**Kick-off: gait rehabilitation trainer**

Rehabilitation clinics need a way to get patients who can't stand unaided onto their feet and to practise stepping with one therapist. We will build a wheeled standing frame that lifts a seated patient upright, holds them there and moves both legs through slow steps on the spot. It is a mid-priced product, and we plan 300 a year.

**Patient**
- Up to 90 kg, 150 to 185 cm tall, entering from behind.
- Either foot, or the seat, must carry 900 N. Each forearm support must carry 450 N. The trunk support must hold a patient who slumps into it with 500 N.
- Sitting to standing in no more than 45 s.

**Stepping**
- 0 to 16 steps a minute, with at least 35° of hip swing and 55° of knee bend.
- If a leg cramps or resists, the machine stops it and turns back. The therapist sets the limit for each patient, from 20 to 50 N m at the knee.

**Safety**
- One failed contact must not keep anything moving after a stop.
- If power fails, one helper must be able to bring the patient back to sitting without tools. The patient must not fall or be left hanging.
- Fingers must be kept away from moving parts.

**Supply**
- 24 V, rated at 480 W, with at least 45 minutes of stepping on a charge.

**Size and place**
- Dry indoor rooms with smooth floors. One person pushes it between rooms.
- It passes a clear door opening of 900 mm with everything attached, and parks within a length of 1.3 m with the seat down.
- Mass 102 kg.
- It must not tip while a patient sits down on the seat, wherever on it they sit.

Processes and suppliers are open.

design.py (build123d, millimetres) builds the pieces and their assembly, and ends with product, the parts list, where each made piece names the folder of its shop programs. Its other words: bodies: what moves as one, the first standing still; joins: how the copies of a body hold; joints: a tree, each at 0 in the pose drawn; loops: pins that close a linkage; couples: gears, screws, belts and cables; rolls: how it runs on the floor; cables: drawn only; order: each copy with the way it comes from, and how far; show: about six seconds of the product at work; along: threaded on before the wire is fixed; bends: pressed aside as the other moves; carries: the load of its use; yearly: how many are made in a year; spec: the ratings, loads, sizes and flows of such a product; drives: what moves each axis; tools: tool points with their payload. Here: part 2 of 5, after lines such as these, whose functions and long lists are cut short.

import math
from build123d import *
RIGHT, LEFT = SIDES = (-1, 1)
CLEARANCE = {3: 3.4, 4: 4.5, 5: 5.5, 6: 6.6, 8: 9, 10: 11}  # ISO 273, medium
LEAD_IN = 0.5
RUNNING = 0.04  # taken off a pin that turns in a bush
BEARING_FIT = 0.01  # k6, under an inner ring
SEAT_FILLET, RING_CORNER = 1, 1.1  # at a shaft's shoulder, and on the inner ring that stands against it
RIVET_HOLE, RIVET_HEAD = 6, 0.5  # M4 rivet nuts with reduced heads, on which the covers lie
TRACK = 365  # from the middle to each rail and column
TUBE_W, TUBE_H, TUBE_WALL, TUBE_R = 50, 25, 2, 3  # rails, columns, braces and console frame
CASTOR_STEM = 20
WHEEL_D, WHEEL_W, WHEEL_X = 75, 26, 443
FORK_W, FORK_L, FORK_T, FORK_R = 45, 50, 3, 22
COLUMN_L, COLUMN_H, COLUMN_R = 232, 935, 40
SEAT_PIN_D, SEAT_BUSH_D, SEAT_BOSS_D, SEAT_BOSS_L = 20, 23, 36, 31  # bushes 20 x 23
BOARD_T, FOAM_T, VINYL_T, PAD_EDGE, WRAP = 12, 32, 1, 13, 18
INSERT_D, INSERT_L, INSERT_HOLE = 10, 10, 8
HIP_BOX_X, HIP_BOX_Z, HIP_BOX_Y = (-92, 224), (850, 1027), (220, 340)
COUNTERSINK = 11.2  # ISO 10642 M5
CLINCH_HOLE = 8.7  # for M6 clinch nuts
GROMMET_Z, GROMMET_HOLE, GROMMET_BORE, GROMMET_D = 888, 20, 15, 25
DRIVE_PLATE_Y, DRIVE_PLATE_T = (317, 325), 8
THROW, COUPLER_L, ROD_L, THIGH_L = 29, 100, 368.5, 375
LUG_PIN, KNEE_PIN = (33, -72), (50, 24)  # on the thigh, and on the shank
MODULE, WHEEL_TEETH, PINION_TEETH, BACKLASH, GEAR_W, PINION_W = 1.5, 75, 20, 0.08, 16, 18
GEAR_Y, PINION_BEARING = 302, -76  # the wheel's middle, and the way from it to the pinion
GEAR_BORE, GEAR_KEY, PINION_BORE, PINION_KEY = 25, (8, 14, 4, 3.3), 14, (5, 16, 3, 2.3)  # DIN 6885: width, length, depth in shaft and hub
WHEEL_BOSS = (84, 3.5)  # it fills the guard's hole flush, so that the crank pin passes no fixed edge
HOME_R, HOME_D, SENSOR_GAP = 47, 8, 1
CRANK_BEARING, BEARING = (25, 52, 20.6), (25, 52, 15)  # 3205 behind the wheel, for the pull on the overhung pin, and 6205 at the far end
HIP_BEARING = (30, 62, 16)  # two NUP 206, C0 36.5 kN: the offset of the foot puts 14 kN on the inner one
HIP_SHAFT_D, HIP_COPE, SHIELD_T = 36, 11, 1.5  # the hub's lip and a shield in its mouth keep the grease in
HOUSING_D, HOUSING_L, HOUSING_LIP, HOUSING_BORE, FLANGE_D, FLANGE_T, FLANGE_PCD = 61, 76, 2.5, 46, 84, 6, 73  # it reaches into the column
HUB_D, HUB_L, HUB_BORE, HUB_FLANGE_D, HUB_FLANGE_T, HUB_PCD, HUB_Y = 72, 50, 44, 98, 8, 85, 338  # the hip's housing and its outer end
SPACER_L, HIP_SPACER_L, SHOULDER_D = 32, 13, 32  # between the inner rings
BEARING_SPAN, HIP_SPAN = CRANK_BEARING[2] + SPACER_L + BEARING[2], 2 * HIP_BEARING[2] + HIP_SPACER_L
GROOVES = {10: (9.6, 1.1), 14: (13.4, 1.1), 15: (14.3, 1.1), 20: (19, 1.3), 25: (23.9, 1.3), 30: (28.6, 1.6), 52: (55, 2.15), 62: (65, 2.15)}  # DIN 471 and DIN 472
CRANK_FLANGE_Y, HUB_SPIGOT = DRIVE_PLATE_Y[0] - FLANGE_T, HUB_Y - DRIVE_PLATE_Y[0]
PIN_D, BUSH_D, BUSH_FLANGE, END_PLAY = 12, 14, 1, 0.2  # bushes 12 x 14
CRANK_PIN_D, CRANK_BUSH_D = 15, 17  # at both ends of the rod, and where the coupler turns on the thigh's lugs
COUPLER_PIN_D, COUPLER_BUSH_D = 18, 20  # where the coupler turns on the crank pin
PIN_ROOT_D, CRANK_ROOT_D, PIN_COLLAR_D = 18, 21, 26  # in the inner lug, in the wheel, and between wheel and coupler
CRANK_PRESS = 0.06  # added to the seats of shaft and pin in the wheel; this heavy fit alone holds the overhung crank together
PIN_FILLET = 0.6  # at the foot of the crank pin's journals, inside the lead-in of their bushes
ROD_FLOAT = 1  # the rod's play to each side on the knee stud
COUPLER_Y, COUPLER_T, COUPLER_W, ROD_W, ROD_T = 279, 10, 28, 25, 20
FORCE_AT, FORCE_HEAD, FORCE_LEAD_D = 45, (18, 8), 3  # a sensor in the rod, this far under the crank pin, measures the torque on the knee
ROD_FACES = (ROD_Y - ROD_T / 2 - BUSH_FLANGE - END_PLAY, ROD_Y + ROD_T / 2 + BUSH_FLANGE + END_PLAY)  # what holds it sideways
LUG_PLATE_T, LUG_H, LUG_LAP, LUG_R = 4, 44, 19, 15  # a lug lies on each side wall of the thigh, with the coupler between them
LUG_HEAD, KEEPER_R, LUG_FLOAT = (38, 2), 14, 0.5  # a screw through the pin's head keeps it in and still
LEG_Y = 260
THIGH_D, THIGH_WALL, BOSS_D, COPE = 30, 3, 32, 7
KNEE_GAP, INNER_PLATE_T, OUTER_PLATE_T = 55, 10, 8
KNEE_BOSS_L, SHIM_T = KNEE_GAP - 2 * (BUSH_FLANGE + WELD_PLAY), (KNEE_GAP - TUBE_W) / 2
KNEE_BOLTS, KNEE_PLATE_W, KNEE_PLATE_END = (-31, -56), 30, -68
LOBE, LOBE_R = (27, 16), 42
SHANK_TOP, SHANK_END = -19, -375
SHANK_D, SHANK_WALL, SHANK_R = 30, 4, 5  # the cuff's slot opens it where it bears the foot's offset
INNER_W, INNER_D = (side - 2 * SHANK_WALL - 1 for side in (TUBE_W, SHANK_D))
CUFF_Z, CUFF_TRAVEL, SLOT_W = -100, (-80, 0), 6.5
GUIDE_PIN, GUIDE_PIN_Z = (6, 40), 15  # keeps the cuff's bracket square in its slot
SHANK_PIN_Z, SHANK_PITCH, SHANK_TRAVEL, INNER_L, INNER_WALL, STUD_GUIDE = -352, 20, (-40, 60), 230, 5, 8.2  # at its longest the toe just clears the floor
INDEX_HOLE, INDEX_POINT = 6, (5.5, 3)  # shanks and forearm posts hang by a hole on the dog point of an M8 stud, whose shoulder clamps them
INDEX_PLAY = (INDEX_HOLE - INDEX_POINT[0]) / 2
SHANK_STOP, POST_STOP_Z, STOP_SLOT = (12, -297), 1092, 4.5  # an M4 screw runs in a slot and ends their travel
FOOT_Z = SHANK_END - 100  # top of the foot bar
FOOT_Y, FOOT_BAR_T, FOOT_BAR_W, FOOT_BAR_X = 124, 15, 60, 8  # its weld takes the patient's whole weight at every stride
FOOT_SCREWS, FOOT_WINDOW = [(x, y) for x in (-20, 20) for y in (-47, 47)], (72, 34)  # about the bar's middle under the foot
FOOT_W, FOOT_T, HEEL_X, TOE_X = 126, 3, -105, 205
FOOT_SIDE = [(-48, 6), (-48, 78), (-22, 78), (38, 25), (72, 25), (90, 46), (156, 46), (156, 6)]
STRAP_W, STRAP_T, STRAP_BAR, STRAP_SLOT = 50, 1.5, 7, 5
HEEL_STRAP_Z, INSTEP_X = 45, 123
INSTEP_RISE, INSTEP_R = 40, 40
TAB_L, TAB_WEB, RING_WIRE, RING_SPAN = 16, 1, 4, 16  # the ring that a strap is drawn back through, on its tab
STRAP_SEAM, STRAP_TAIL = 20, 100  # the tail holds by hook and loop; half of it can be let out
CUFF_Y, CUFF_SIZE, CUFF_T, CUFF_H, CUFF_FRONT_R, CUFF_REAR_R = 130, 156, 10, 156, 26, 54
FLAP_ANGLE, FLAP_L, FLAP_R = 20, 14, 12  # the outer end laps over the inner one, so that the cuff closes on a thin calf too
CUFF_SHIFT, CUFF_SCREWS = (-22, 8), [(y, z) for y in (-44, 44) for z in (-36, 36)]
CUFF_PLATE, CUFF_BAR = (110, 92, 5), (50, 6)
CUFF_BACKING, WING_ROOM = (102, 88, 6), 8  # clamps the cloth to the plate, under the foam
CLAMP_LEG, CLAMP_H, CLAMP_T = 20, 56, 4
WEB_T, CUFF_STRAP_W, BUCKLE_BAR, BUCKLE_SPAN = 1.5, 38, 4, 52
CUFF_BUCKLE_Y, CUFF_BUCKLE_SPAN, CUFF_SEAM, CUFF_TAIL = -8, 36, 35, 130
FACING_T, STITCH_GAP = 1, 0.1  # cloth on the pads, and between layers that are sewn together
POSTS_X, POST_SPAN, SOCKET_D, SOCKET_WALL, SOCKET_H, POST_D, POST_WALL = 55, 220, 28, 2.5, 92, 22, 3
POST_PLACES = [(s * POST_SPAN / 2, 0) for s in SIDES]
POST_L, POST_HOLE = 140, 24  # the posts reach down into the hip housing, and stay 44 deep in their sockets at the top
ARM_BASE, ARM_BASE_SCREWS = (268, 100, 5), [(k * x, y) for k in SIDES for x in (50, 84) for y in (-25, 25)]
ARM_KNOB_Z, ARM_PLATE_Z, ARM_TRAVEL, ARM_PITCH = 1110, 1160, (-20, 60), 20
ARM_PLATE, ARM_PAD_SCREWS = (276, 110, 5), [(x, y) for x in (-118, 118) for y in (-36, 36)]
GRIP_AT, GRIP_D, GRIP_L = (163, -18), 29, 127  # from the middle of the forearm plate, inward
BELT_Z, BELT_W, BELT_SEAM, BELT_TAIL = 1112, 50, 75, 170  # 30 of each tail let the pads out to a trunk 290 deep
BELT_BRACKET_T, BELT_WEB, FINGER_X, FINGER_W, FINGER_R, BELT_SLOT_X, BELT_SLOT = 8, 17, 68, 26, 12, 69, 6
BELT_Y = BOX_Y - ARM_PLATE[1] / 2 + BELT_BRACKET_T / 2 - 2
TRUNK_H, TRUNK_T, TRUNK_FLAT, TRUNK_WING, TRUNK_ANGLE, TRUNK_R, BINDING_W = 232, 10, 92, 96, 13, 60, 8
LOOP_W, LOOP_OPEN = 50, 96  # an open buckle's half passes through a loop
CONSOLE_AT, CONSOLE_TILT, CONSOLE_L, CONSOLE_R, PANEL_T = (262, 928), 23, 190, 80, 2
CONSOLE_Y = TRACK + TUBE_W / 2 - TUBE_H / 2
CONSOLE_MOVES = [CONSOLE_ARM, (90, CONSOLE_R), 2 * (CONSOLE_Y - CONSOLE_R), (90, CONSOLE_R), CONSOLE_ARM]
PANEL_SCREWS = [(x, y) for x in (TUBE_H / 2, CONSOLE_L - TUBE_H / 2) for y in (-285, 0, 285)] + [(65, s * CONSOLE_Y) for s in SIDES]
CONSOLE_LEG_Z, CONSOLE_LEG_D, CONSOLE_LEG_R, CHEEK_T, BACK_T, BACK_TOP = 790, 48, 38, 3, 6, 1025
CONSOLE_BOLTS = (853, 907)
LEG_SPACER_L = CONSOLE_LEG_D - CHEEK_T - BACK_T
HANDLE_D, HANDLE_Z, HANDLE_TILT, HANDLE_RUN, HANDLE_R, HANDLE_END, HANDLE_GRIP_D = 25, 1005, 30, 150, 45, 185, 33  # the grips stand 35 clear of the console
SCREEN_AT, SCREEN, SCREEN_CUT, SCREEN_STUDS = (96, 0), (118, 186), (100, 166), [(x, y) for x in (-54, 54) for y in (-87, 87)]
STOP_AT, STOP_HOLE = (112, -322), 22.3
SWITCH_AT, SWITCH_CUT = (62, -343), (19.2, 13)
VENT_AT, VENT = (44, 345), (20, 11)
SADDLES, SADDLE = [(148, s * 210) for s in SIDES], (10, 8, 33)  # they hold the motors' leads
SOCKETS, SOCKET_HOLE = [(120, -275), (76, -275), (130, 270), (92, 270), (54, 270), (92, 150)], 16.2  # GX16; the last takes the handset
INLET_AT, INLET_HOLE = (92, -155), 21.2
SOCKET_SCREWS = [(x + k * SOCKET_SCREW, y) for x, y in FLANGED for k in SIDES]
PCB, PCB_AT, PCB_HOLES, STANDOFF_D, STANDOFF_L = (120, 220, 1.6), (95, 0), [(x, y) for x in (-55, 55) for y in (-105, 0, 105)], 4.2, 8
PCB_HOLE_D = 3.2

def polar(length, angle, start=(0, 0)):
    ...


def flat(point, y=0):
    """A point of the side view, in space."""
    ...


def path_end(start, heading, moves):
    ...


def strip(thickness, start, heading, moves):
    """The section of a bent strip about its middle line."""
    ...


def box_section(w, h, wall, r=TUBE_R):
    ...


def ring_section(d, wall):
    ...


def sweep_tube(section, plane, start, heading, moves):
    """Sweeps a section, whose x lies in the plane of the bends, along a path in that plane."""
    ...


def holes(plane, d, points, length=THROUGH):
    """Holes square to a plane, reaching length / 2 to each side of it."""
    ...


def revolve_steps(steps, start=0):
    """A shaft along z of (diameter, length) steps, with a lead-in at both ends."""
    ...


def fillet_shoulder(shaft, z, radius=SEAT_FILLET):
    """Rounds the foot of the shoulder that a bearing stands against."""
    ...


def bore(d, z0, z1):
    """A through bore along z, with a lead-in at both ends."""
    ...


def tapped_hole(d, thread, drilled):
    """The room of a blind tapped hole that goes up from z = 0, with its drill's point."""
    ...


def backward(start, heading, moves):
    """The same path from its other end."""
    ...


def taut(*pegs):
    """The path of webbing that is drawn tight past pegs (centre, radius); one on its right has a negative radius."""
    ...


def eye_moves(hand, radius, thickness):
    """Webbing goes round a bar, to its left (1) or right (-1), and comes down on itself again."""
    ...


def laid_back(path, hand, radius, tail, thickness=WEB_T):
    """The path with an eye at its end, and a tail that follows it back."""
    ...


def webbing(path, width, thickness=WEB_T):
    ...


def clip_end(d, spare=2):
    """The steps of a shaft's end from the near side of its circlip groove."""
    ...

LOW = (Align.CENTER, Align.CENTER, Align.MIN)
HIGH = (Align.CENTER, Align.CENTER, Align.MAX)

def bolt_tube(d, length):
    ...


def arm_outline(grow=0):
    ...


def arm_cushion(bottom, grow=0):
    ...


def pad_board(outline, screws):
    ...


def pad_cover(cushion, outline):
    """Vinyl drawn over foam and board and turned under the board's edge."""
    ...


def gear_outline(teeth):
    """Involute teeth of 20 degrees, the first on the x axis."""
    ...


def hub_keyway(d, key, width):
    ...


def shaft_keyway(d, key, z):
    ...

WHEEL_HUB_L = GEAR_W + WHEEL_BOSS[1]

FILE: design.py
def make_crank_wheel():
    with BuildPart() as wheel:
        extrude(gear_outline(WHEEL_TEETH), GEAR_W / 2, both=True)
        with Locations((0, 0, GEAR_W / 2)):
            Cylinder(WHEEL_BOSS[0] / 2, WHEEL_HUB_L, align=HIGH)
        bore(GEAR_BORE, GEAR_W / 2 - WHEEL_HUB_L, GEAR_W / 2)
        hub_keyway(GEAR_BORE, GEAR_KEY, 2 * WHEEL_HUB_L)
        holes(Plane.XY, CRANK_ROOT_D, [(THROW, 0)])
        holes(Plane.XY, HOME_D, [(-HOME_R, 0)])  # faces the sensor when the leg is straight
    return wheel.part


def make_pinion():
    with BuildPart() as pinion:
        extrude(gear_outline(PINION_TEETH), PINION_W / 2, both=True)
        bore(PINION_BORE, -PINION_W / 2, PINION_W / 2)
        hub_keyway(PINION_BORE, PINION_KEY, PINION_W)
    return pinion.part


def make_crank_shaft():
    collar = CRANK_FLANGE_Y + HOUSING_LIP - GEAR_Y - GEAR_W / 2
    with BuildPart() as shaft:
        revolve_steps([(GEAR_BORE + CRANK_PRESS, WHEEL_HUB_L), (SHOULDER_D, collar), (BEARING[0] + BEARING_FIT, BEARING_SPAN), *clip_end(BEARING[0] + BEARING_FIT)], GEAR_W / 2 - WHEEL_HUB_L)
        fillet_shoulder(shaft, GEAR_W / 2 + collar)
        shaft_keyway(GEAR_BORE, GEAR_KEY, 0)
    return shaft.part


CRANK_SHOULDER_Y = COUPLER_Y + COUPLER_T / 2 + BUSH_FLANGE + END_PLAY


def make_crank_pin():
    """From the wheel's outer face inward."""
    with BuildPart() as pin:
        revolve_steps([
            (CRANK_ROOT_D + CRANK_PRESS, WHEEL_HUB_L), (PIN_COLLAR_D, GEAR_Y + GEAR_W / 2 - WHEEL_HUB_L - CRANK_SHOULDER_Y),
            (COUPLER_PIN_D - RUNNING, CRANK_SHOULDER_Y - ROD_FACES[1]), (CRANK_PIN_D - RUNNING, ROD_FACES[1] - ROD_FACES[0]), *clip_end(CRANK_PIN_D - RUNNING),
        ])
        for y in (CRANK_SHOULDER_Y, ROD_FACES[1]):
            fillet_shoulder(pin, GEAR_Y + GEAR_W / 2 - y, PIN_FILLET)
    return pin.part


def make_coupler():
    with BuildPart() as coupler:
        with BuildSketch(Plane.XZ):
            SlotCenterPoint((COUPLER_L / 2, 0), (0, 0), COUPLER_W)
        extrude(amount=COUPLER_T / 2, both=True)
        holes(Plane.XZ, COUPLER_BUSH_D, [(0, 0)])
        holes(Plane.XZ, CRANK_BUSH_D, [(COUPLER_L, 0)])
    return coupler.part


ROD_END = 14


def make_knee_rod():
    with BuildPart() as rod:
        with BuildSketch(Plane.YZ.offset(-ROD_END)):
            RectangleRounded(ROD_T, ROD_W, 2)
        extrude(amount=ROD_L + 2 * ROD_END)
        holes(Plane.XZ, CRANK_BUSH_D, [(0, 0), (ROD_L, 0)])
        holes(Plane.XZ, BUSH_D, [(FORCE_AT, 0)])
    return rod.part


STUD_TAP, STUD_DRILL, STUD_COLLAR_D, STUD_SPIGOT = 16, 20, 28, INNER_PLATE_T - 0.5
STUD_FACES = (ROD_FACES[0] - ROD_FLOAT, ROD_FACES[1] + ROD_FLOAT)


def make_knee_stud():
    """Its spigot stands in the inner knee plate and takes the rod's force; the screw only draws the collar tight."""
    with BuildPart() as stud:
        journal, collar = CRANK_PIN_D - RUNNING, STUD_FACES[0] - LEG_Y + KNEE_GAP / 2
        revolve_steps([(PIN_D - RUNNING, STUD_SPIGOT), (STUD_COLLAR_D, collar), (journal, STUD_FACES[1] - STUD_FACES[0]), *clip_end(journal)])
        fillet_shoulder(stud, STUD_SPIGOT + collar)
        add(tapped_hole(8, STUD_TAP, STUD_DRILL), mode=Mode.SUBTRACT)
    return stud.part


# ---------------------------------------------------------------- legs


def make_thigh():
    with BuildPart() as thigh:
        extrude(Plane.XY.offset(-HIP_COPE) * box_section(THIGH_D, TUBE_W, THIGH_WALL, 4), HIP_COPE + COPE - THIGH_L)
        holes(Plane.XZ, HIP_SHAFT_D, [(0, 0)])
        holes(Plane.XZ, BOSS_D, [(0, -THIGH_L)])
        holes(Plane.YZ.offset(THIGH_D / 2), 3, [(0, -32)], THIGH_D)  # weld vent
    return thigh.part


def make_hip_shaft():
    """From just inside the thigh's inner wall outward, through the whole thigh."""
    tail, shoulder, seat = TUBE_W / 2 + 3, HUB_Y - HOUSING_LIP - HIP_SPAN - LEG_Y, HIP_BEARING[0] + BEARING_FIT
    with BuildPart() as shaft:
        revolve_steps([(HIP_SHAFT_D, tail + shoulder), (seat, HIP_SPAN), *clip_end(seat, 2.1)], -tail)
        fillet_shoulder(shaft, shoulder)
    return shaft.part


def make_knee_boss():
    with BuildPart() as boss:
        revolve_steps([(BOSS_D, KNEE_BOSS_L)], -KNEE_BOSS_L / 2)
        bore(BUSH_D, -KNEE_BOSS_L / 2, KNEE_BOSS_L / 2)
    return boss.part


def thigh_lug(*bores):
    """It is welded round its lap, so that the coupler pulls in the plane of the tube's wall; bores are (diameter, place)."""
    (x, z), front = LUG_PIN, THIGH_D / 2
    with BuildPart() as lug:
        with BuildSketch(Plane.XZ) as outline:
            Polygon((front - LUG_LAP, z - LUG_H / 2), (front, z - LUG_H / 2), (x + LUG_R, z - LUG_R + 2), (x + LUG_R, z + LUG_R - 2), (front, z + LUG_H / 2), (front - LUG_LAP, z + LUG_H / 2), align=None)
            fillet(outline.vertices().group_by(Axis.X)[-1], LUG_R)
            fillet(outline.vertices().group_by(Axis.X)[0], 6)
        extrude(amount=LUG_PLATE_T / 2, both=True)
        for d, place in bores:
            holes(Plane.XZ, d, [place])
    return lug.part


KEEPER = (LUG_PIN[0] - KEEPER_R, LUG_PIN[1])
LUG_FACE = TUBE_W / 2 + LUG_PLATE_T  # from the middle of the thigh


def make_thigh_lug():
    return thigh_lug((CRANK_PIN_D, LUG_PIN))


def make_inner_lug():
    return thigh_lug((PIN_ROOT_D, LUG_PIN), (5, KEEPER))


def make_lug_pin():
    """From the inner lug outward; it stands in both lugs and is drawn from inside when the coupler's bushes are changed."""
    shoulder = LUG_FACE + COUPLER_Y - LEG_Y - COUPLER_T / 2 - BUSH_FLANGE - LUG_FLOAT
    with BuildPart() as pin:
        revolve_steps([LUG_HEAD, (PIN_ROOT_D - RUNNING, shoulder), (CRANK_PIN_D - RUNNING, 2 * LUG_FACE + LEAD_IN - shoulder)], -LUG_HEAD[1])
        holes(Plane.XY, CLEARANCE[5], [(-KEEPER_R, 0)])
    return pin.part


def make_shank():
    with BuildPart() as shank:
        extrude(Plane.XY.offset(SHANK_TOP) * box_section(SHANK_D, TUBE_W, SHANK_WALL, SHANK_R), SHANK_END - SHANK_TOP)
        holes(Plane.XZ, CLEARANCE[8], [(0, z) for z in KNEE_BOLTS])
        with BuildSketch(Plane.YZ):
            with Locations((0, CUFF_Z + (sum(CUFF_TRAVEL) + GUIDE_PIN_Z) / 2)):
                SlotOverall(CUFF_TRAVEL[1] - CUFF_TRAVEL[0] + GUIDE_PIN_Z + 6, SLOT_W, rotation=90)
        extrude(amount=SHANK_D, both=True, mode=Mode.SUBTRACT)
        holes(Plane.YZ.offset(-SHANK_D / 2), STUD_GUIDE, [(0, SHANK_PIN_Z)], SHANK_D)
        holes(Plane.YZ.offset(SHANK_D / 2), 4, [SHANK_STOP], SHANK_D)
    return shank.part


def make_inner_knee_plate():
    with BuildPart() as plate:
        with BuildSketch(Plane.XZ) as outline:
            Polygon((-KNEE_PLATE_W / 2, KNEE_PLATE_END), (KNEE_PLATE_W / 2 + 6, KNEE_PLATE_END), polar(LOBE_R, -30, LOBE), polar(LOBE_R, 180, LOBE), align=None)
            fillet(outline.vertices().group_by(Axis.Y)[0], 6)
            with Locations(LOBE):
                Circle(LOBE_R)
        extrude(amount=INNER_PLATE_T / 2, both=True)
        holes(Plane.XZ, PIN_D, [(0, 0), KNEE_PIN])
        holes(Plane.XZ, CLEARANCE[8], [(0, z) for z in KNEE_BOLTS])
    return plate.part


def make_outer_knee_plate():
    with BuildPart() as plate:
        with BuildSketch(Plane.XZ):
            with Locations((0, (KNEE_PLATE_END + 22) / 2)):
                RectangleRounded(KNEE_PLATE_W, 22 - KNEE_PLATE_END, 5)
        extrude(amount=OUTER_PLATE_T / 2, both=True)
        holes(Plane.XZ, 10, [(0, 0)])
        holes(Plane.XZ, CLEARANCE[8], [(0, z) for z in KNEE_BOLTS])
    return plate.part


def make_knee_shim():
    with BuildPart() as shim:
        with BuildSketch(Plane.XZ):
            with Locations((0, (SHANK_TOP + KNEE_PLATE_END) / 2)):
                RectangleRounded(SHANK_D - 6, SHANK_TOP - KNEE_PLATE_END - 2, 3)
        extrude(amount=SHIM_T / 2, both=True)
        holes(Plane.XZ, CLEARANCE[8], [(0, z) for z in KNEE_BOLTS])
    return shim.part


def stop_slot(plane, at, travel):
    """In the wall that the plane faces, for a screw that stands at a place while the tube goes up by its travel."""
    with BuildSketch(plane) as slot:
        with Locations((at[0], at[1] - sum(travel) / 2)):
            SlotOverall(travel[1] - travel[0] + 4, STOP_SLOT, rotation=90)
    extrude(slot.sketch, TUBE_H, mode=Mode.SUBTRACT)


def make_inner_shank():
    settings = range(SHANK_TRAVEL[0], SHANK_TRAVEL[1] + 1, SHANK_PITCH)
    with BuildPart() as tube:
        extrude(box_section(INNER_D, INNER_W, INNER_WALL, INNER_WALL + 1), INNER_L)
        holes(Plane.YZ, INDEX_HOLE, [(0, SHANK_PIN_Z - FOOT_Z - up - INDEX_PLAY) for up in settings])
        stop_slot(Plane.YZ, (SHANK_STOP[0], SHANK_STOP[1] - FOOT_Z), SHANK_TRAVEL)
    return tube.part


SOLE_W, SOLE_BEND = FOOT_W - 4 * FOOT_T, (90, 1.5 * FOOT_T)
FOOT_BAR_L = SOLE_W / 2 + LEG_Y - FOOT_Y + TUBE_W / 2 + 3


def make_foot_bar():
    """From under the inner edge of the sole outward along +y, to just past the shank."""
    with BuildPart() as bar:
        with BuildSketch(Plane.XZ.offset(SOLE_W / 2)):
            with Locations((0, -FOOT_BAR_T / 2)):
                RectangleRounded(FOOT_BAR_W, FOOT_BAR_T, 2)
        extrude(amount=-FOOT_BAR_L)
        with BuildSketch():
            SlotOverall(*FOOT_WINDOW, rotation=90)
        extrude(amount=-FOOT_BAR_T, mode=Mode.SUBTRACT)
        with Locations(*FOOT_SCREWS):
            CounterSinkHole(2.5, 2.5 + LEAD_IN, counter_sink_angle=90)  # M5; the chamfer clears the screw's head
    return bar.part


def make_foot_plate():
    rear, front = FOOT_SIDE[0][0], FOOT_SIDE[-1][0]
    with BuildPart() as plate:
        extrude(Plane.YZ.offset(rear) * strip(FOOT_T, ((FOOT_T - FOOT_W) / 2, 2 * FOOT_T), -90, [SOLE_BEND, SOLE_W, SOLE_BEND]), front - rear, dir=(1, 0, 0))
        with BuildSketch() as outline:
            with Locations(((HEEL_X + TOE_X) / 2, 0)):
                Rectangle(TOE_X - HEEL_X, SOLE_W)
            fillet(outline.vertices().group_by(Axis.X)[0], 54)
            fillet(outline.vertices().group_by(Axis.X)[-1], 16)
        extrude(amount=FOOT_T)
        with BuildSketch(*[Plane.XZ.offset(s * (FOOT_W - FOOT_T) / 2) for s in SIDES]) as side:
            Polygon(*FOOT_SIDE[::-1], align=None)
            fillet(side.vertices().filter_by_position(Axis.Y, 20, 30), 30)
            fillet(side.vertices().filter_by_position(Axis.Y, 40, 80), 6)
            with Locations((rear + STRAP_BAR + STRAP_SLOT / 2, HEEL_STRAP_Z)):
                RectangleRounded(STRAP_SLOT, STRAP_W + 1, 1, mode=Mode.SUBTRACT)
            with Locations((INSTEP_X, FOOT_SIDE[-2][1] - STRAP_BAR - STRAP_SLOT / 2)):
                RectangleRounded(STRAP_W + 1, STRAP_SLOT, 1, mode=Mode.SUBTRACT)
        extrude(amount=FOOT_T / 2, both=True)
        with Locations((FOOT_BAR_X, 0, FOOT_T)), Locations(*FOOT_SCREWS):
            CounterSinkHole(CLEARANCE[5] / 2, COUNTERSINK / 2, FOOT_T, 90)
    return plate.part


# A strap lies in its own plane: x runs from the middle of the foot plate to the bar of its inner wall, y away from the foot.
STRAP_HALF = (FOOT_W - FOOT_T) / 2
BAR_EYE_R, TAB_EYE_R = ((math.hypot(STRAP_BAR, FOOT_T) + thickness) / 2 for thickness in (STRAP_T, TAB_WEB))
RING_EYE_R = (RING_WIRE + STRAP_T) / 2
TAB_STEP = (TAB_WEB + STITCH_GAP) / 2  # its ends lap
TAB_PATH = (2, TAB_EYE_R - 2 * TAB_STEP), 0, [TAB_L - 2, (-180, TAB_EYE_R - TAB_STEP), TAB_L, (-180, TAB_EYE_R), TAB_L - 2]
RING_AT = (TAB_L + TAB_EYE_R - TAB_STEP - (RING_WIRE + TAB_WEB) / 2, -TAB_STEP)  # its near bar, on the tab


def strap_path(rise, *pegs):
    """Sewn round the outer wall's bar, drawn through the ring, which leans by the angle rise, and laid back on itself."""
    ring = polar(RING_AT[1], 270 - rise, polar(RING_AT[0] + RING_SPAN, 180 - rise, (STRAP_HALF, 0)))
    path = laid_back(taut(((-STRAP_HALF, 0), -BAR_EYE_R), *pegs, (ring, RING_EYE_R)), 1, RING_EYE_R, STRAP_TAIL, STRAP_T)
    return laid_back(backward(*path), 1, BAR_EYE_R, STRAP_SEAM, STRAP_T)


HEEL_STRAP_PATH, FOOT_STRAP_PATH = strap_path(0), strap_path(INSTEP_RISE, ((-4, 0), -INSTEP_R))


def make_heel_strap():
    return webbing(HEEL_STRAP_PATH, STRAP_W, STRAP_T)


def make_foot_strap():
    return webbing(FOOT_STRAP_PATH, STRAP_W, STRAP_T)


def make_strap_tab():
    return webbing(TAB_PATH, STRAP_W, TAB_WEB)


CUFF_BAR_X = CUFF_SIZE / 2 + CUFF_PLATE[2]  # the bracket's rear face in front of the knee
BAR_R, BAR_OUT, BAR_TAIL, BAR_REACH = 10 + CUFF_BAR[1] / 2, 18, 20, LEG_Y - CUFF_Y + 62
CUFF_BRACKET_PATH = ((SHANK_D + CUFF_BAR[1]) / 2, -BAR_TAIL), 90, [BAR_TAIL + BAR_OUT, (-90, BAR_R), CUFF_BAR_X - SHANK_D / 2 - 2 * BAR_R, (-90, BAR_R), BAR_OUT + BAR_REACH]
CLAMP_GAP, CLAMP_BEND = TUBE_W + 2, (90, 1.5 * CLAMP_T)
CLAMP_PATH = (CLAMP_LEG, (CLAMP_GAP + CLAMP_T) / 2), 180, [CLAMP_LEG - CLAMP_T, CLAMP_BEND, CLAMP_GAP - 2 * CLAMP_T, CLAMP_BEND, CLAMP_LEG - CLAMP_T]


def make_cuff_bracket():
    """It lies on the shank's front, runs forward on the outer side (+y) and turns in before the knee."""
    height, t = CUFF_BAR
    with BuildPart() as bracket:
        extrude(strip(t, *CUFF_BRACKET_PATH), height / 2, both=True)
        holes(Plane.YZ.offset(SHANK_D / 2), 6, [(0, 0)], 20)
        holes(Plane.YZ.offset(SHANK_D / 2), GUIDE_PIN[0], [(0, k * GUIDE_PIN_Z) for k in SIDES], 20)  # the upper one takes the pin, on either leg
        with BuildSketch(Plane.YZ.offset(CUFF_BAR_X)):
            with Locations((CUFF_Y - LEG_Y + sum(CUFF_SHIFT) / 2, 0)):
                SlotOverall(CUFF_SHIFT[1] - CUFF_SHIFT[0] + 6, SLOT_W)
        extrude(amount=2 * t, both=True, mode=Mode.SUBTRACT)
    return bracket.part


def make_clamp_plate():
    """A channel that hugs the shank from behind."""
    with BuildPart() as plate:
        extrude(strip(CLAMP_T, *CLAMP_PATH), CLAMP_H / 2, both=True)
        holes(Plane.YZ, CLEARANCE[6], [(0, 0)])
        holes(Plane.YZ, GUIDE_PIN[0] + 0.2, [(0, GUIDE_PIN_Z)])
    return plate.part


def make_cuff_plate():
    with BuildPart() as plate:
        with BuildSketch(Plane.YZ):
            RectangleRounded(*CUFF_PLATE[:2], 8)
        extrude(amount=CUFF_PLATE[2])
        holes(Plane.YZ, 6, [(0, 0)])
        holes(Plane.YZ, CLEARANCE[4], CUFF_SCREWS)
    return plate.part


def make_cuff_backing():
    with BuildPart() as backing:
        with BuildSketch(Plane.YZ):
            RectangleRounded(*CUFF_BACKING[:2], 8)
        extrude(amount=-CUFF_BACKING[2])
        holes(Plane.YZ, WING_ROOM, [(0, 0)])
        holes(Plane.YZ, 4, CUFF_SCREWS)
    return backing.part


CUFF_HALF, CUFF_LAP = CUFF_SIZE / 2, FACING_T + CUFF_T + STITCH_GAP
CUFF_REAR, CUFF_SIDE = CUFF_HALF - CUFF_REAR_R, CUFF_SIZE - CUFF_FRONT_R - CUFF_REAR_R  # half the rear flat, and a side's flat


def cuff_wrap(depth, short=0):
    """The path of a layer at a depth under the outside: from its inner end behind the calf round to the flap. The outer side is +y."""
    rear, front, side = (90, CUFF_REAR_R - depth), (90, CUFF_FRONT_R - depth), CUFF_SIDE - short
    return (CUFF_LAP + depth - CUFF_HALF, CUFF_REAR), -90, [
        2 * CUFF_REAR, rear, side - CUFF_LAP, front, CUFF_SIZE - 2 * CUFF_FRONT_R, front, side, rear, 2 * CUFF_REAR, (FLAP_ANGLE, CUFF_REAR_R + CUFF_LAP - depth), FLAP_L,
    ]


CUFF_FACING_PATH, CUFF_FOAM_PATH = cuff_wrap(FACING_T / 2), cuff_wrap(FACING_T + CUFF_T / 2, CUFF_BACKING[2])


def cuff_layer(path, thickness):
    with BuildPart() as layer:
        extrude(strip(thickness, *path), CUFF_H / 2, both=True)
        fillet(layer.edges().filter_by(lambda edge: math.dist(tuple(edge.center())[:2], path_end(*path)) < 0.01), FLAP_R)
    return layer.part


def make_cuff_foam():
    return cuff_layer(CUFF_FOAM_PATH, CUFF_T)


def make_cuff_facing():
    with BuildPart() as facing:
        add(cuff_layer(CUFF_FACING_PATH, FACING_T))
        holes(Plane.YZ.offset(CUFF_HALF), WING_ROOM, [(0, 0)], CUFF_T)
        holes(Plane.YZ.offset(CUFF_HALF), CLEARANCE[4], CUFF_SCREWS, CUFF_T)
    return facing.part


HOOK_R = (BUCKLE_BAR + WEB_T) / 2  # webbing round a buckle's bar
HOOK_L = -path_end((0, 0), 0, eye_moves(1, HOOK_R, WEB_T))[0]  # from the bar to where its two layers meet
ON_CUFF, CUFF_BUCKLE_X = CUFF_HALF + WEB_T / 2, -CUFF_HALF - WEB_T / 2 - HOOK_R
CUFF_STRAP_PATH = laid_back(
    ((CUFF_HALF - CUFF_FRONT_R, ON_CUFF), 180, [CUFF_SIDE, (90, CUFF_REAR_R + WEB_T / 2), CUFF_REAR - CUFF_BUCKLE_Y - CUFF_BUCKLE_SPAN / 2]), -1, HOOK_R, CUFF_TAIL,
)
BUCKLE_STRAP_R = ON_CUFF + CUFF_BUCKLE_Y - CUFF_BUCKLE_SPAN / 2 - HOOK_L - 2  # it passes over the flap's end
BUCKLE_STRAP_PATH = laid_back(
    ((CUFF_HALF - CUFF_FRONT_R, -ON_CUFF), 180, [CUFF_HALF - CUFF_FRONT_R + ON_CUFF - BUCKLE_STRAP_R, (-90, BUCKLE_STRAP_R), HOOK_L + 2]), 1, HOOK_R, CUFF_SEAM,
)


def make_cuff_strap():
    """Sewn to the cuff's outer side, and drawn tight through the buckle's ladder lock."""
    return webbing(CUFF_STRAP_PATH, CUFF_STRAP_W)


def make_buckle_strap():
    """Sewn to the cuff's inner side, and round the bar of the buckle's other half."""
    return webbing(BUCKLE_STRAP_PATH, CUFF_STRAP_W)


# ---------------------------------------------------------------- forearm supports and belts

SOCKET_Z = HIP_BOX_Z[1] + ARM_BASE[2]


def make_forearm_base():
    with BuildPart() as base:
        with BuildSketch():
            RectangleRounded(*ARM_BASE[:2], 8)
        extrude(amount=ARM_BASE[2])
        holes(Plane.XY, CLEARANCE[6], ARM_BASE_SCREWS)
        holes(Plane.XY, POST_HOLE, POST_PLACES)
    return base.part


def make_forearm_socket():
    with BuildPart() as socket:
        extrude(ring_section(SOCKET_D, SOCKET_WALL), SOCKET_H)
        holes(Plane.YZ.offset(SOCKET_D / 2), STUD_GUIDE, [(0, ARM_KNOB_Z - SOCKET_Z)], SOCKET_D)
        holes(Plane.XZ.offset(SOCKET_D / 2), 4, [(0, POST_STOP_Z - SOCKET_Z)], SOCKET_D)
    return socket.part


def make_forearm_post():
    settings = range(ARM_TRAVEL[0] - ARM_PITCH, ARM_TRAVEL[1] + 1, ARM_PITCH)
    with BuildPart() as post:
        extrude(ring_section(POST_D, POST_WALL), -POST_L)
        holes(Plane.YZ.offset(POST_D / 2), INDEX_HOLE, [(0, ARM_KNOB_Z - ARM_PLATE_Z - up - INDEX_PLAY) for up in settings], POST_D)
        stop_slot(Plane.XZ, (0, POST_STOP_Z - ARM_PLATE_Z), ARM_TRAVEL)
    return post.part


def make_grip_tube():
    with BuildPart() as tube:
        extrude(ring_section(POST_D, TUBE_WALL), GRIP_L - 3)
    return tube.part


def make_forearm_plate():
    with BuildPart() as plate:
        with BuildSketch():
            RectangleRounded(*ARM_PLATE[:2], 10)
            SlotCenterPoint((GRIP_AT[0] - 20, GRIP_AT[1]), GRIP_AT, 44)
        extrude(amount=ARM_PLATE[2] / 2, both=True)
        holes(Plane.XY, CLEARANCE[6], ARM_PAD_SCREWS)
    return plate.part

def make_belt_bracket():
    """It hangs from the forearm plate; the belt slides out through one finger's slot and in through the other's."""
    drop = ARM_PLATE_Z - BELT_Z
    with BuildPart() as bracket:
        with BuildSketch(Plane.XZ) as outline:
            Rectangle(ARM_PLATE[0] - 24, BELT_WEB, align=(Align.CENTER, Align.MAX))
            with Locations(*[(s * FINGER_X, 0) for s in SIDES]):
                Rectangle(FINGER_W, drop + BELT_W / 2 + 10, align=(Align.CENTER, Align.MAX))
            fillet(outline.vertices().group_by(Axis.Y)[1].sort_by(Axis.X)[1:-1], FINGER_R)
            fillet(outline.vertices().group_by(Axis.Y)[0] + [outline.vertices().group_by(Axis.X)[end].sort_by(Axis.Y)[0] for end in (0, -1)], 5)
            with Locations(*[(s * (BELT_SLOT_X + BELT_SLOT / 2), -drop) for s in SIDES]):
                RectangleRounded(BELT_SLOT, BELT_W + 4, 2, mode=Mode.SUBTRACT)
        extrude(amount=BELT_BRACKET_T / 2, both=True)
    return bracket.part


def make_forearm_board():
    return pad_board(arm_outline, ARM_PAD_SCREWS)


def make_forearm_foam():
    return arm_cushion(BOARD_T)


def make_forearm_cover():
    return pad_cover(arm_cushion, arm_outline)


# The trunk pad's outer face is x = 0 and its wings turn toward +x.
WING = Plane((*path_end((0, 0), 90, [TRUNK_FLAT / 2, (-TRUNK_ANGLE, TRUNK_R)]), 0), x_dir=(*polar(1, 90 - TRUNK_ANGLE), 0), z_dir=(*polar(1, -TRUNK_ANGLE), 0))


def wing_outline(start=0, inset=0):
    top = TRUNK_H / 2
    with BuildSketch() as wing:
        Polygon((start, -top), (12, -top), (TRUNK_WING, 44 - top), (TRUNK_WING, top - 44), (12, top), (start, top), align=None)
        fillet(wing.vertices().group_by(Axis.X)[-1], 70)
        fillet(wing.vertices().filter_by_position(Axis.X, 11, 13), 40)
        if inset:
            offset(amount=-inset)
    return wing.sketch


WITHIN_BINDING = wing_outline(-TRUNK_FLAT, BINDING_W)


def trunk_layer(depth, thickness, window=None):
    middle = depth + thickness / 2
    with BuildPart() as pad:
        extrude(strip(thickness, (middle, 0), 90, [TRUNK_FLAT / 2, (-TRUNK_ANGLE, TRUNK_R - middle)]), TRUNK_H / 2, both=True)
        extrude(WING.offset(depth) * wing_outline(), thickness)
        if window:
            extrude(WING * window, TRUNK_R, both=True, mode=Mode.SUBTRACT)
        mirror(about=Plane.XZ)
    return pad.part


def make_trunk_facing():
    return trunk_layer(0, FACING_T)


def make_trunk_foam():
    return trunk_layer(FACING_T, TRUNK_T)


def make_trunk_binding():
    """The tape round half the pad's edge; its ends lie under the belts."""
    with BuildPart() as binding:
        add(trunk_layer(-FACING_T, FACING_T, WITHIN_BINDING))
        split(bisect_by=Plane.XY)
    return binding.part


# The left belt, from between the posts; the right one is the same, turned half round.
BELT_OFF, BELT_BEND = FACING_T + WEB_T / 2, 2  # its middle from the pad, and its inside radius at a slot's edge
BELT_CORNER = polar(-BELT_BEND, 45 + TRUNK_ANGLE / 2, (BELT_SLOT_X, BELT_Y + BELT_BRACKET_T / 2))
BELT_CORNER_R, BELT_PAD_R = BELT_BEND + WEB_T / 2, TRUNK_R + BELT_OFF
TRUNK_X = BELT_CORNER[0] + TRUNK_R + ((BELT_CORNER[1] - TRUNK_FLAT / 2) * math.sin(math.radians(TRUNK_ANGLE)) + BELT_CORNER_R - BELT_PAD_R) / math.cos(math.radians(TRUNK_ANGLE))  # to a pad's outer face
BELT_PEGS = [((TRUNK_X + BELT_OFF + HOOK_R, BUCKLE_SPAN / 2), HOOK_R), ((TRUNK_X - TRUNK_R, TRUNK_FLAT / 2), -BELT_PAD_R), (BELT_CORNER, -BELT_CORNER_R)]
BELT_RUN = taut(*[((-x, y), r) for (x, y), r in BELT_PEGS], *BELT_PEGS[::-1])
BELT_PATH = laid_back(backward(*laid_back(BELT_RUN, 1, HOOK_R, BELT_SEAM)), -1, HOOK_R, BELT_TAIL)


def make_belt():
    """Sewn to one buckle, through a loop of each pad and both slots of a bracket, and drawn tight through the other buckle's ladder lock."""
    return webbing(BELT_PATH, BELT_W)


LOOP_RISE, JOG, JOG_R = FACING_T + 2 * WEB_T + STITCH_GAP, 30, 4
JOG_MOVES = [(-JOG, JOG_R), (LOOP_RISE - 2 * JOG_R * (1 - math.cos(math.radians(JOG)))) / math.sin(math.radians(JOG)), (JOG, JOG_R)]
LOOP_SEAM = (TRUNK_H - LOOP_OPEN) / 2 - path_end((0, 0), 0, JOG_MOVES)[0]
BELT_LOOP_PATH = (-TRUNK_H / 2, -WEB_T / 2), 0, [LOOP_SEAM, *JOG_MOVES, LOOP_OPEN, *JOG_MOVES[::-1], LOOP_SEAM]


def make_belt_loop():
    """Webbing sewn down the pad's wing. The belt that isn't stitched to the pad slides out of it when the buckle is opened."""
    with BuildPart() as loop:
        extrude(Plane.YZ * strip(WEB_T, *BELT_LOOP_PATH), LOOP_W, dir=(1, 0, 0))
        extrude(WITHIN_BINDING, TRUNK_T, both=True, mode=Mode.INTERSECT)
    return loop.part


# ---------------------------------------------------------------- console


def make_console_frame():
    with BuildPart() as frame:
        sweep_tube(box_section(TUBE_H, TUBE_W, TUBE_WALL), Plane.XY.offset(TUBE_W / 2), (0, -CONSOLE_Y), 0, CONSOLE_MOVES)
        holes(Plane.XY, RIVET_HOLE, PANEL_SCREWS[3:], TUBE_W)
    return frame.part


def make_console_bar():
    with BuildPart() as bar:
        extrude(Plane.XZ * box_section(TUBE_H, TUBE_W, TUBE_WALL), CONSOLE_Y - TUBE_H / 2, both=True)
        holes(Plane.XY.offset(-TUBE_W / 2), RIVET_HOLE, [(0, y) for x, y in PANEL_SCREWS[:3]], TUBE_W)
    return bar.part


def panel_outline():
    with BuildSketch() as outline:
        with Locations((CONSOLE_L / 2, 0)):
            Rectangle(CONSOLE_L - 4, 2 * CONSOLE_Y + TUBE_H - 4)
        fillet(outline.vertices().group_by(Axis.X)[-1], CONSOLE_R + TUBE_H / 2 - 2)
    return outline.sketch


def make_top_panel():
    with BuildPart() as panel:
        extrude(panel_outline(), PANEL_T)
        with BuildSketch(), Locations(SCREEN_AT):
            RectangleRounded(*SCREEN_CUT, 2)
        extrude(amount=PANEL_T, mode=Mode.SUBTRACT)
        holes(Plane.XY, CLEARANCE[3], [(SCREEN_AT[0] + x, SCREEN_AT[1] + y) for x, y in SCREEN_STUDS])
        holes(Plane.XY, STOP_HOLE, [STOP_AT])
    return panel.part


def make_bottom_panel():
    with BuildPart() as panel:
        extrude(panel_outline(), -PANEL_T)
        with BuildSketch():
            with Locations(*[(0, s * (TRACK + 5)) for s in SIDES]):
                RectangleRounded(52, TUBE_W + 20, 2)  # room for the legs
            with Locations(SWITCH_AT):
                Rectangle(*SWITCH_CUT)
            with Locations(VENT_AT):
                RectangleRounded(*VENT, 1)
        extrude(amount=-PANEL_T, mode=Mode.SUBTRACT)
        holes(Plane.XY, CLEARANCE[4], PANEL_SCREWS)
        holes(Plane.XY, SOCKET_HOLE, SOCKETS)
        holes(Plane.XY, INLET_HOLE, [INLET_AT])
        holes(Plane.XY, 3, SOCKET_SCREWS)
        holes(Plane.XY, CLEARANCE[3], SADDLES)
        holes(Plane.XY, STANDOFF_D, [(PCB_AT[0] + x, PCB_AT[1] + y) for x, y in PCB_HOLES])
    return panel.part


# The console's legs have their origin on the column's front face, at their lower end.
LEG_CORNER = (CONSOLE_AT[0] - COLUMN_L, CONSOLE_AT[1] - CONSOLE_LEG_Z)
LEG_FRONT_TOP = LEG_CORNER[1] + (CONSOLE_LEG_D - LEG_CORNER[0]) * math.tan(math.radians(CONSOLE_TILT))
LEG_BOLTS = [(0, z - CONSOLE_LEG_Z) for z in CONSOLE_BOLTS]
LEG_FRONT_H = LEG_FRONT_TOP - CHEEK_T * math.tan(math.radians(CONSOLE_TILT))
LEG_FRONT_PATH = (BACK_T, CHEEK_T / 2), 0, [CONSOLE_LEG_D - CONSOLE_LEG_R - BACK_T, (90, CONSOLE_LEG_R - CHEEK_T / 2), LEG_FRONT_H - CONSOLE_LEG_R]


def make_leg_cheek():
    top = polar(TUBE_W, 90 + CONSOLE_TILT, LEG_CORNER)
    with BuildPart() as cheek:
        with BuildSketch(Plane.XZ) as outline:
            Polygon((0, 0), (CONSOLE_LEG_D, 0), (CONSOLE_LEG_D, LEG_FRONT_TOP), LEG_CORNER, top, (0, top[1]), align=None)
            fillet(outline.vertices().group_by(Axis.Y)[0].sort_by(Axis.X)[-1], CONSOLE_LEG_R)
        extrude(amount=CHEEK_T / 2, both=True)
    return cheek.part


def make_leg_front():
    with BuildPart() as front:
        extrude(Plane.XZ * strip(CHEEK_T, *LEG_FRONT_PATH), TUBE_W / 2 - CHEEK_T, both=True)
        holes(Plane.YZ, CLEARANCE[8], LEG_BOLTS)
    return front.part


def make_leg_back():
    with BuildPart() as back:
        with BuildSketch(Plane.YZ) as outline:
            Rectangle(TUBE_W - 2 * CHEEK_T, BACK_TOP - CONSOLE_LEG_Z, align=(Align.CENTER, Align.MIN))
            fillet(outline.vertices().group_by(Axis.Y)[-1], 15)
        extrude(amount=BACK_T)
        holes(Plane.YZ, CLEARANCE[8], LEG_BOLTS)
    return back.part


def make_leg_spacer():
    return bolt_tube(8, LEG_SPACER_L)


HANDLE_STOCK = 8  # for the mitre


def handle_moves(side, run):
    return [run, (-side * 90, HANDLE_R), TRACK - HANDLE_R - HANDLE_END]


def push_handle(side):
    """It runs up along x from the leg's back plate and turns inward."""
    with BuildPart() as handle:
        sweep_tube(ring_section(HANDLE_D, TUBE_WALL), Plane.XY, (-HANDLE_STOCK, 0), 0, handle_moves(side, HANDLE_RUN + HANDLE_STOCK))
        split(bisect_by=Plane((0, 0, 0), z_dir=flat(polar(1, -HANDLE_TILT))))
    return handle.part


def make_right_handle():
    return push_handle(RIGHT)


def make_left_handle():
    return push_handle(LEFT)


def make_controller_board():
    with BuildPart() as board:
        with BuildSketch():
            Rectangle(*PCB[:2])
        extrude(amount=PCB[2])
        holes(Plane.XY, PCB_HOLE_D, PCB_HOLES)
    return board.part


# ---------------------------------------------------------------- standard parts

BUTTON_HEADS = {4: (7.6, 2.2, 2.5), 5: (9.5, 2.75, 3), 6: (10.5, 3.3, 4), 8: (14, 4.4, 5)}  # ISO 7380: across, high, key
CAP_HEADS = {6: (10, 6, 5), 8: (13, 8, 6)}  # ISO 4762
SHOULDER_SCREWS = {12: (18, 8, 6, 10, 16)}  # ISO 7379: head across, high, key, thread, its length
NUTS = {3: (5.5, 2.4), 8: (13, 6.8), 10: (16, 8.4)}  # ISO 4032
LOCK_NUT = (13, 9.2)  # ISO 7040 M8
DOME_NUTS = {6: (10, 12, 7.2), 8: (13, 16, 9.6), 10: (16, 20, 12)}  # DIN 1587: across flats, high, thread depth
WASHERS = {6: (6.4, 12, 1.6), 8: (8.4, 16, 1.6)}  # ISO 7089
CIRCLIPS = {10: (1, 3.3, 1.8, 3.3), 14: (1, 3.5, 2.1, 3.3), 15: (1, 3.6, 2.2, 3.3), 20: (1.2, 4, 2.6, 3.6), 25: (1.2, 4.4, 3, 4.2), 30: (1.5, 5, 3.5, 4.6), 52: (2, 6.7, 4.7, 7.5), 62: (2, 7.3, 5.5, 8.1)}  # thick, lug, back, gap
BUSHES = {PIN_D: (BUSH_D, 9, 20, BUSH_FLANGE), CRANK_PIN_D: (CRANK_BUSH_D, 9, 23, BUSH_FLANGE), COUPLER_PIN_D: (COUPLER_BUSH_D, 9, 26, BUSH_FLANGE), SEAT_PIN_D: (SEAT_BUSH_D, 11.5, 30, 1.5)}  # outside, length, flange across and thick
RING_PARTING, RACE = {52: 33.6, 62: 41.2}, (4, 2)


def turned(*points, mode=Mode.ADD):
    """A body of revolution about z, from the (radius, z) corners of its half section."""
    revolve(Plane.XZ * Face(Wire.make_polygon(points)), Axis.Z, mode=mode)


def hexagon(flats, z0, z1, mode=Mode.ADD):
    with BuildSketch(Plane.XY.offset(z0)) as outline:
        RegularPolygon(flats / 2, 6, major_radius=False)
    extrude(outline.sketch, z1 - z0, mode=mode)


def stud(d, length, top=0):
    tip = 0.1 * d
    turned((0, top), (d / 2, top), (d / 2, tip - length), (d / 2 - tip, -length), (0, -length))


def make_button_screw(d, length):
    across, high, key = BUTTON_HEADS[d]
    with BuildPart() as screw:
        with BuildSketch(Plane.XZ):
            with BuildLine():
                Polyline((0.3 * across, high), (0, high), (0, 0), (across / 2, 0), (across / 2, 0.15 * high))
                RadiusArc((across / 2, 0.15 * high), (0.3 * across, high), -0.6 * across)
            make_face()
        revolve(axis=Axis.Z)
        stud(d, length)
        hexagon(key, 0.35 * high, high, Mode.SUBTRACT)
    return screw.part


def make_cap_screw(d, length):
    across, high, key = CAP_HEADS[d]
    with BuildPart() as screw:
        Cylinder(across / 2, high, align=LOW)
        stud(d, length)
        hexagon(key, high / 2, high, Mode.SUBTRACT)
    return screw.part


def make_countersunk_screw():
    with BuildPart() as screw:
        turned((0, 0), (5.6, 0), (2.5, -3.1), (0, -3.1))
        stud(5, 12)
        hexagon(3, -2.2, 0, Mode.SUBTRACT)
    return screw.part


def make_pan_screw():
    with BuildPart() as screw:
        Cylinder(2.8, 2.4, align=LOW)
        fillet(screw.edges().sort_by(Axis.Z)[-1], 1)
        stud(3, 6)
        with Locations((0, 0, 2.4)), PolarLocations(0, 2, angular_range=180):
            Box(3, 0.7, 3, mode=Mode.SUBTRACT)
    return screw.part


def make_shoulder_screw(d, length):
    across, high, key, thread, long = SHOULDER_SCREWS[d]
    with BuildPart() as screw:
        turned((0, 0), (d / 2 - 0.01, 0), (d / 2 - 0.01, length), (across / 2, length), (across / 2, length + high - 0.7), (across / 2 - 0.7, length + high), (0, length + high))
        stud(thread, long)
        hexagon(key, length + 0.4 * high, length + high, Mode.SUBTRACT)
    return screw.part


def make_nut(d, flats, high):
    with BuildPart() as nut:
        hexagon(flats, 0, high)
        holes(Plane.XY, d, [(0, 0)])
    return nut.part


def make_lock_nut():
    flats, high = LOCK_NUT
    with BuildPart() as nut:
        hexagon(flats, 0, 0.7 * high)
        Cylinder(0.47 * flats, high, align=LOW)
        holes(Plane.XY, 8, [(0, 0)])
    return nut.part


def make_dome_nut(d):
    flats, high, deep = DOME_NUTS[d]
    dome = 0.475 * flats
    with BuildPart() as nut:
        Cylinder(dome, high, align=LOW)
        fillet(nut.edges().sort_by(Axis.Z)[-1], dome - 0.2)
        hexagon(flats, 0, 0.4 * high)
        Cylinder(d / 2, deep, align=LOW, mode=Mode.SUBTRACT)
    return nut.part


def make_ring(inside, outside, high):
    with BuildPart() as ring:
        extrude(ring_section(outside, (outside - inside) / 2), high)
    return ring.part


def bearing_ring(bearing, play):
    """What turns within the outer ring, grown by a play."""
    (_, outside, wide), (long, high) = bearing, RACE
    r, near, far = RING_PARTING[outside] / 2 + play, (wide - long) / 2 - play / 10, (wide + long) / 2 + play / 10
    return (0, 0), (r, 0), (r, near), (r + high, near), (r + high, far), (r, far), (r, wide), (0, wide)


def make_inner_ring(bearing):
    with BuildPart() as ring:
        turned(*bearing_ring(bearing, 0))
        holes(Plane.XY, bearing[0], [(0, 0)])
        chamfer(ring.edges().filter_by(GeomType.CIRCLE).group_by(SortBy.RADIUS)[0], RING_CORNER)
    return ring.part


def make_outer_ring(bearing):
    with BuildPart() as ring:
        Cylinder(bearing[1] / 2, bearing[2], align=LOW)
        turned(*bearing_ring(bearing, 0.3), mode=Mode.SUBTRACT)
    return ring.part


def make_strap_ring():
    """Its near bar lies on the z axis."""
    with BuildPart() as ring:
        with BuildSketch(Plane.XZ):
            with Locations((RING_SPAN / 2, 0)):
                RectangleRounded(RING_SPAN + RING_WIRE, STRAP_W + 2 + 2 * RING_WIRE, RING_WIRE + 1)
                RectangleRounded(RING_SPAN - RING_WIRE, STRAP_W + 2, 1, mode=Mode.SUBTRACT)
        extrude(amount=RING_WIRE / 2, both=True)
        fillet(ring.edges().filter_by(Axis.Y, reverse=True), RING_WIRE / 2 - 0.05)
    return ring.part


def make_shaft_circlip(d):
    (thick, lug, back, gap), inner = CIRCLIPS[d], GROOVES[d][0] / 2
    with BuildPart() as ring:
        with BuildSketch():
            with Locations((0, 0.2 * back)):
                Circle(inner + 0.8 * back)
            Rectangle(gap + 2 * lug, inner + lug, align=(Align.CENTER, Align.MAX))
            Circle(inner + lug, mode=Mode.INTERSECT)
            Circle(inner, mode=Mode.SUBTRACT)
            Rectangle(gap, 2 * d, align=(Align.CENTER, Align.MAX), mode=Mode.SUBTRACT)
        extrude(amount=thick)
    return ring.part


def make_bore_circlip(d):
    (thick, lug, back, gap), outer = CIRCLIPS[d], GROOVES[d][0] / 2
    with BuildPart() as ring:
        with BuildSketch():
            Circle(outer + back)
            with Locations((0, -0.2 * back)):
                Circle(outer - 0.8 * back, mode=Mode.SUBTRACT)
            with Locations((0, -outer)):
                Rectangle(gap + 2 * back, 2 * lug)
            Circle(outer, mode=Mode.INTERSECT)
            Rectangle(gap, 2 * outer, align=(Align.CENTER, Align.MAX), mode=Mode.SUBTRACT)
        extrude(amount=thick)
    return ring.part


def make_key(key):
    with BuildPart() as parallel_key:
        with BuildSketch():
            SlotOverall(key[1], key[0])
        extrude(amount=math.floor(key[2] + key[3]))
    return parallel_key.part


def make_bush(d):
    outside, length, flange, thick = BUSHES[d]
    with BuildPart() as bush:
        turned((d / 2, thick - length), (outside / 2 - 0.2, thick - length), (outside / 2, thick - length + 0.6), (outside / 2, 0), (flange / 2, 0), (flange / 2, thick), (d / 2 + LEAD_IN, thick), (d / 2, thick - LEAD_IN))
    return bush.part


def make_insert_nut():
    with BuildPart() as nut:
        stud(INSERT_D, INSERT_L)
        holes(Plane.XY, 6, [(0, 0)])
    return nut.part


def make_rivet_nut():
    with BuildPart() as nut:
        turned((2, -10), (RIVET_HOLE / 2 - 0.4, -10), (RIVET_HOLE / 2, -9.6), (RIVET_HOLE / 2, 0), (3.45, 0), (3.45, RIVET_HEAD), (2.35, RIVET_HEAD), (2.35, -5.5), (2, -5.5))
    return nut.part


def make_clinch_nut():
    with BuildPart() as nut:
        turned((3, -0.9), (CLINCH_HOLE / 2, -0.9), (CLINCH_HOLE / 2, 0), (5.5, 0), (5.5, 4), (3, 4))
    return nut.part


def make_guide_pin():
    with BuildPart() as pin:
        revolve_steps([GUIDE_PIN])
    return pin.part


SIDE_STANDOFF_L = HIP_BOX_Y[1] - DRIVE_PLATE_Y[1]


def make_standoff(high):
    with BuildPart() as standoff:
        hexagon(7, 0, high)
        stud(4, 8)
        holes(Plane.XY.offset(high), 4, [(0, 0)], 16)
    return standoff.part


def make_grommet(panel, neck):
    lip, hole = GROMMET_HOLE / 2 + 0.7, GROMMET_HOLE / 2
    with BuildPart() as grommet:
        turned((GROMMET_BORE / 2, 2), (GROMMET_D / 2, 2), (GROMMET_D / 2, 0), (hole, 0), (hole, -panel), (lip, -panel), (hole - 1, -panel - 2), (hole - 1, -panel - 3 - neck), (GROMMET_BORE / 2, -panel - 3 - neck))
        fillet(grommet.edges().group_by(Axis.Z)[-1], 0.8)
    return grommet.part


def pointed_stud(d, length, point):
    """A stud whose flat end carries a dog point."""
    edge = 0.04 * d
    turned((0, 0), (d / 2, 0), (d / 2, edge - length), (d / 2 - edge, -length), (0, -length))
    stud(point[0], length + point[1])


def make_star_knob(across, high, hub, d, length, point):
    with BuildPart() as knob:
        with BuildSketch(Plane.XY.offset(high / 2)) as star:
            Circle(across / 2)
            with PolarLocations(0.56 * across, 7):
                Circle(0.15 * across, mode=Mode.SUBTRACT)
            fillet(star.vertices(), 0.06 * across)
        extrude(amount=high / 2)
        fillet(knob.edges().group_by(Axis.Z)[-1], 0.05 * across)
        Cylinder(hub / 2, high / 2, align=LOW)
        pointed_stud(d, length, point)
    return knob.part


ARM_KNOB, SEAT_KNOB = (32, 21, 14, 8, 12), (50, 34, 18, 10, 40)  # across, high, hub, thread, stud
CUFF_STUD, SHANK_STUD, WING_STUD = 40, 16, 12
WING_KNOB = (48, 16, 24)  # across, thick, high


def make_clamping_lever(d, length, point=None):
    with BuildPart() as lever:
        for x, z, wide, thick in ((0, 14, 8.6, 7), (14, 17, 7.6, 6), (29, 24, 9, 6), (45, 27, 10, 5.6)):
            with BuildSketch(Plane((x, 0, z), x_dir=(0, 1, 0), z_dir=(1, 0, 0))):
                Ellipse(wide / 2, thick / 2)
        loft()
        turned((0, 0), (d / 2 + 2, 0), (d / 2 + 2, 4), (7, 4), (6.2, 19), (5.2, 20), (0, 20))
        if point:
            pointed_stud(d, length, point)
        else:
            stud(d, length)
    return lever.part


def make_wing_screw():
    across, thick, high = WING_KNOB
    with BuildPart() as screw:
        for z, long, wide in ((0, 14, 13), (0.3, 18, thick - 2), (0.7, across, thick), (1, across - 4, thick - 3)):
            with BuildSketch(Plane.XY.offset(z * high)):
                Ellipse(long / 2, wide / 2)
        loft(ruled=True)
        stud(6, WING_STUD)
    return screw.part


def make_buckle(width, span):
    """Closed, with its bars along z and its back toward +x. At +y a third bar nips the tail on the webbing under it: the ladder lock."""
    back, body, thick, lock = HOOK_R + WEB_T / 2 - 0.1, span - 2 * (HOOK_R + WEB_T), 11, span / 2 + HOOK_L
    with BuildPart() as buckle:
        with BuildSketch(Plane.YZ.offset(back)):
            with Locations((HOOK_L / 2, 0)):
                RectangleRounded(span + HOOK_L + 8, width + 11, 4)
            with Locations(*[(k * span, 0) for k in SIDES]):
                Rectangle(2 * span - body, width + 1, mode=Mode.SUBTRACT)
            with Locations(*[(-2, k * (width / 2 + span / 4 - 1)) for k in SIDES]):
                Circle(span / 4, mode=Mode.SUBTRACT)  # where the fingers press
        extrude(amount=-thick)
        with Locations((back - thick, span / 4, 0)):
            Box(2, 1, width + 12, mode=Mode.SUBTRACT)  # where the halves meet
        with Locations(*[(0, k * span / 2, 0) for k in SIDES]):
            Cylinder(BUCKLE_BAR / 2, width + 2)
        with Locations((HOOK_R - 1.5 * WEB_T - STITCH_GAP, lock, 0)):
            Box(BUCKLE_BAR, BUCKLE_BAR, width + 2, align=(Align.MAX, Align.MIN, Align.CENTER))
    return buckle.part


# ---------------------------------------------------------------- bought units

AXLE_D, AXLE_L, TYRE_BORE = 12, FORK_W - 2 * FORK_T, 57
CASTOR_HEAD, CASTOR_W, CASTOR_CHEEK_R, CASTOR_CAP = 9, 42, 27, (26, 1.5)
CASTOR_RIVET, CASTOR_RIVET_AT = (9, 1), (4, -26)


def make_wheel_core():
    with BuildPart() as core:
        half, r = WHEEL_W / 2, TYRE_BORE / 2
        turned((AXLE_D / 2 + 0.05, half + 1), (13, half + 1), (r - 5, half - 3), (r, half), (r, -half), (r - 5, 3 - half), (13, -half - 1), (AXLE_D / 2 + 0.05, -half - 1))
    return core.part


def make_wheel_tyre():
    with BuildPart() as tyre:
        extrude(ring_section(WHEEL_D, (WHEEL_D - TYRE_BORE) / 2), WHEEL_W / 2, both=True)
        fillet(tyre.edges().filter_by(GeomType.CIRCLE).group_by(SortBy.RADIUS)[-1], 7)
    return tyre.part


def axle_collars(length):
    hub = WHEEL_W / 2 + 1.1
    turned((0, length / 2), (9, length / 2), (9, hub), (AXLE_D / 2, hub), (AXLE_D / 2, -hub), (9, -hub), (9, -length / 2), (0, -length / 2))


def make_wheel_sleeve():
    with BuildPart() as sleeve:
        axle_collars(AXLE_L)
        holes(Plane.XY, 8.2, [(0, 0)])
    return sleeve.part


def make_castor_stem():
    """It seats on z = 0; its spigot runs in the fork's head."""
    with BuildPart() as stem:
        turned((0, CASTOR_STEM), (6, CASTOR_STEM), (6, 0), (10, 0), (10, -CASTOR_HEAD), (6, -CASTOR_HEAD), (6, -CASTOR_HEAD - 6), (12, -CASTOR_HEAD - 6), (12, -CASTOR_HEAD - 10), (0, -CASTOR_HEAD - 10))
        hexagon(21, -CASTOR_HEAD + 3, 0)
    return stem.part
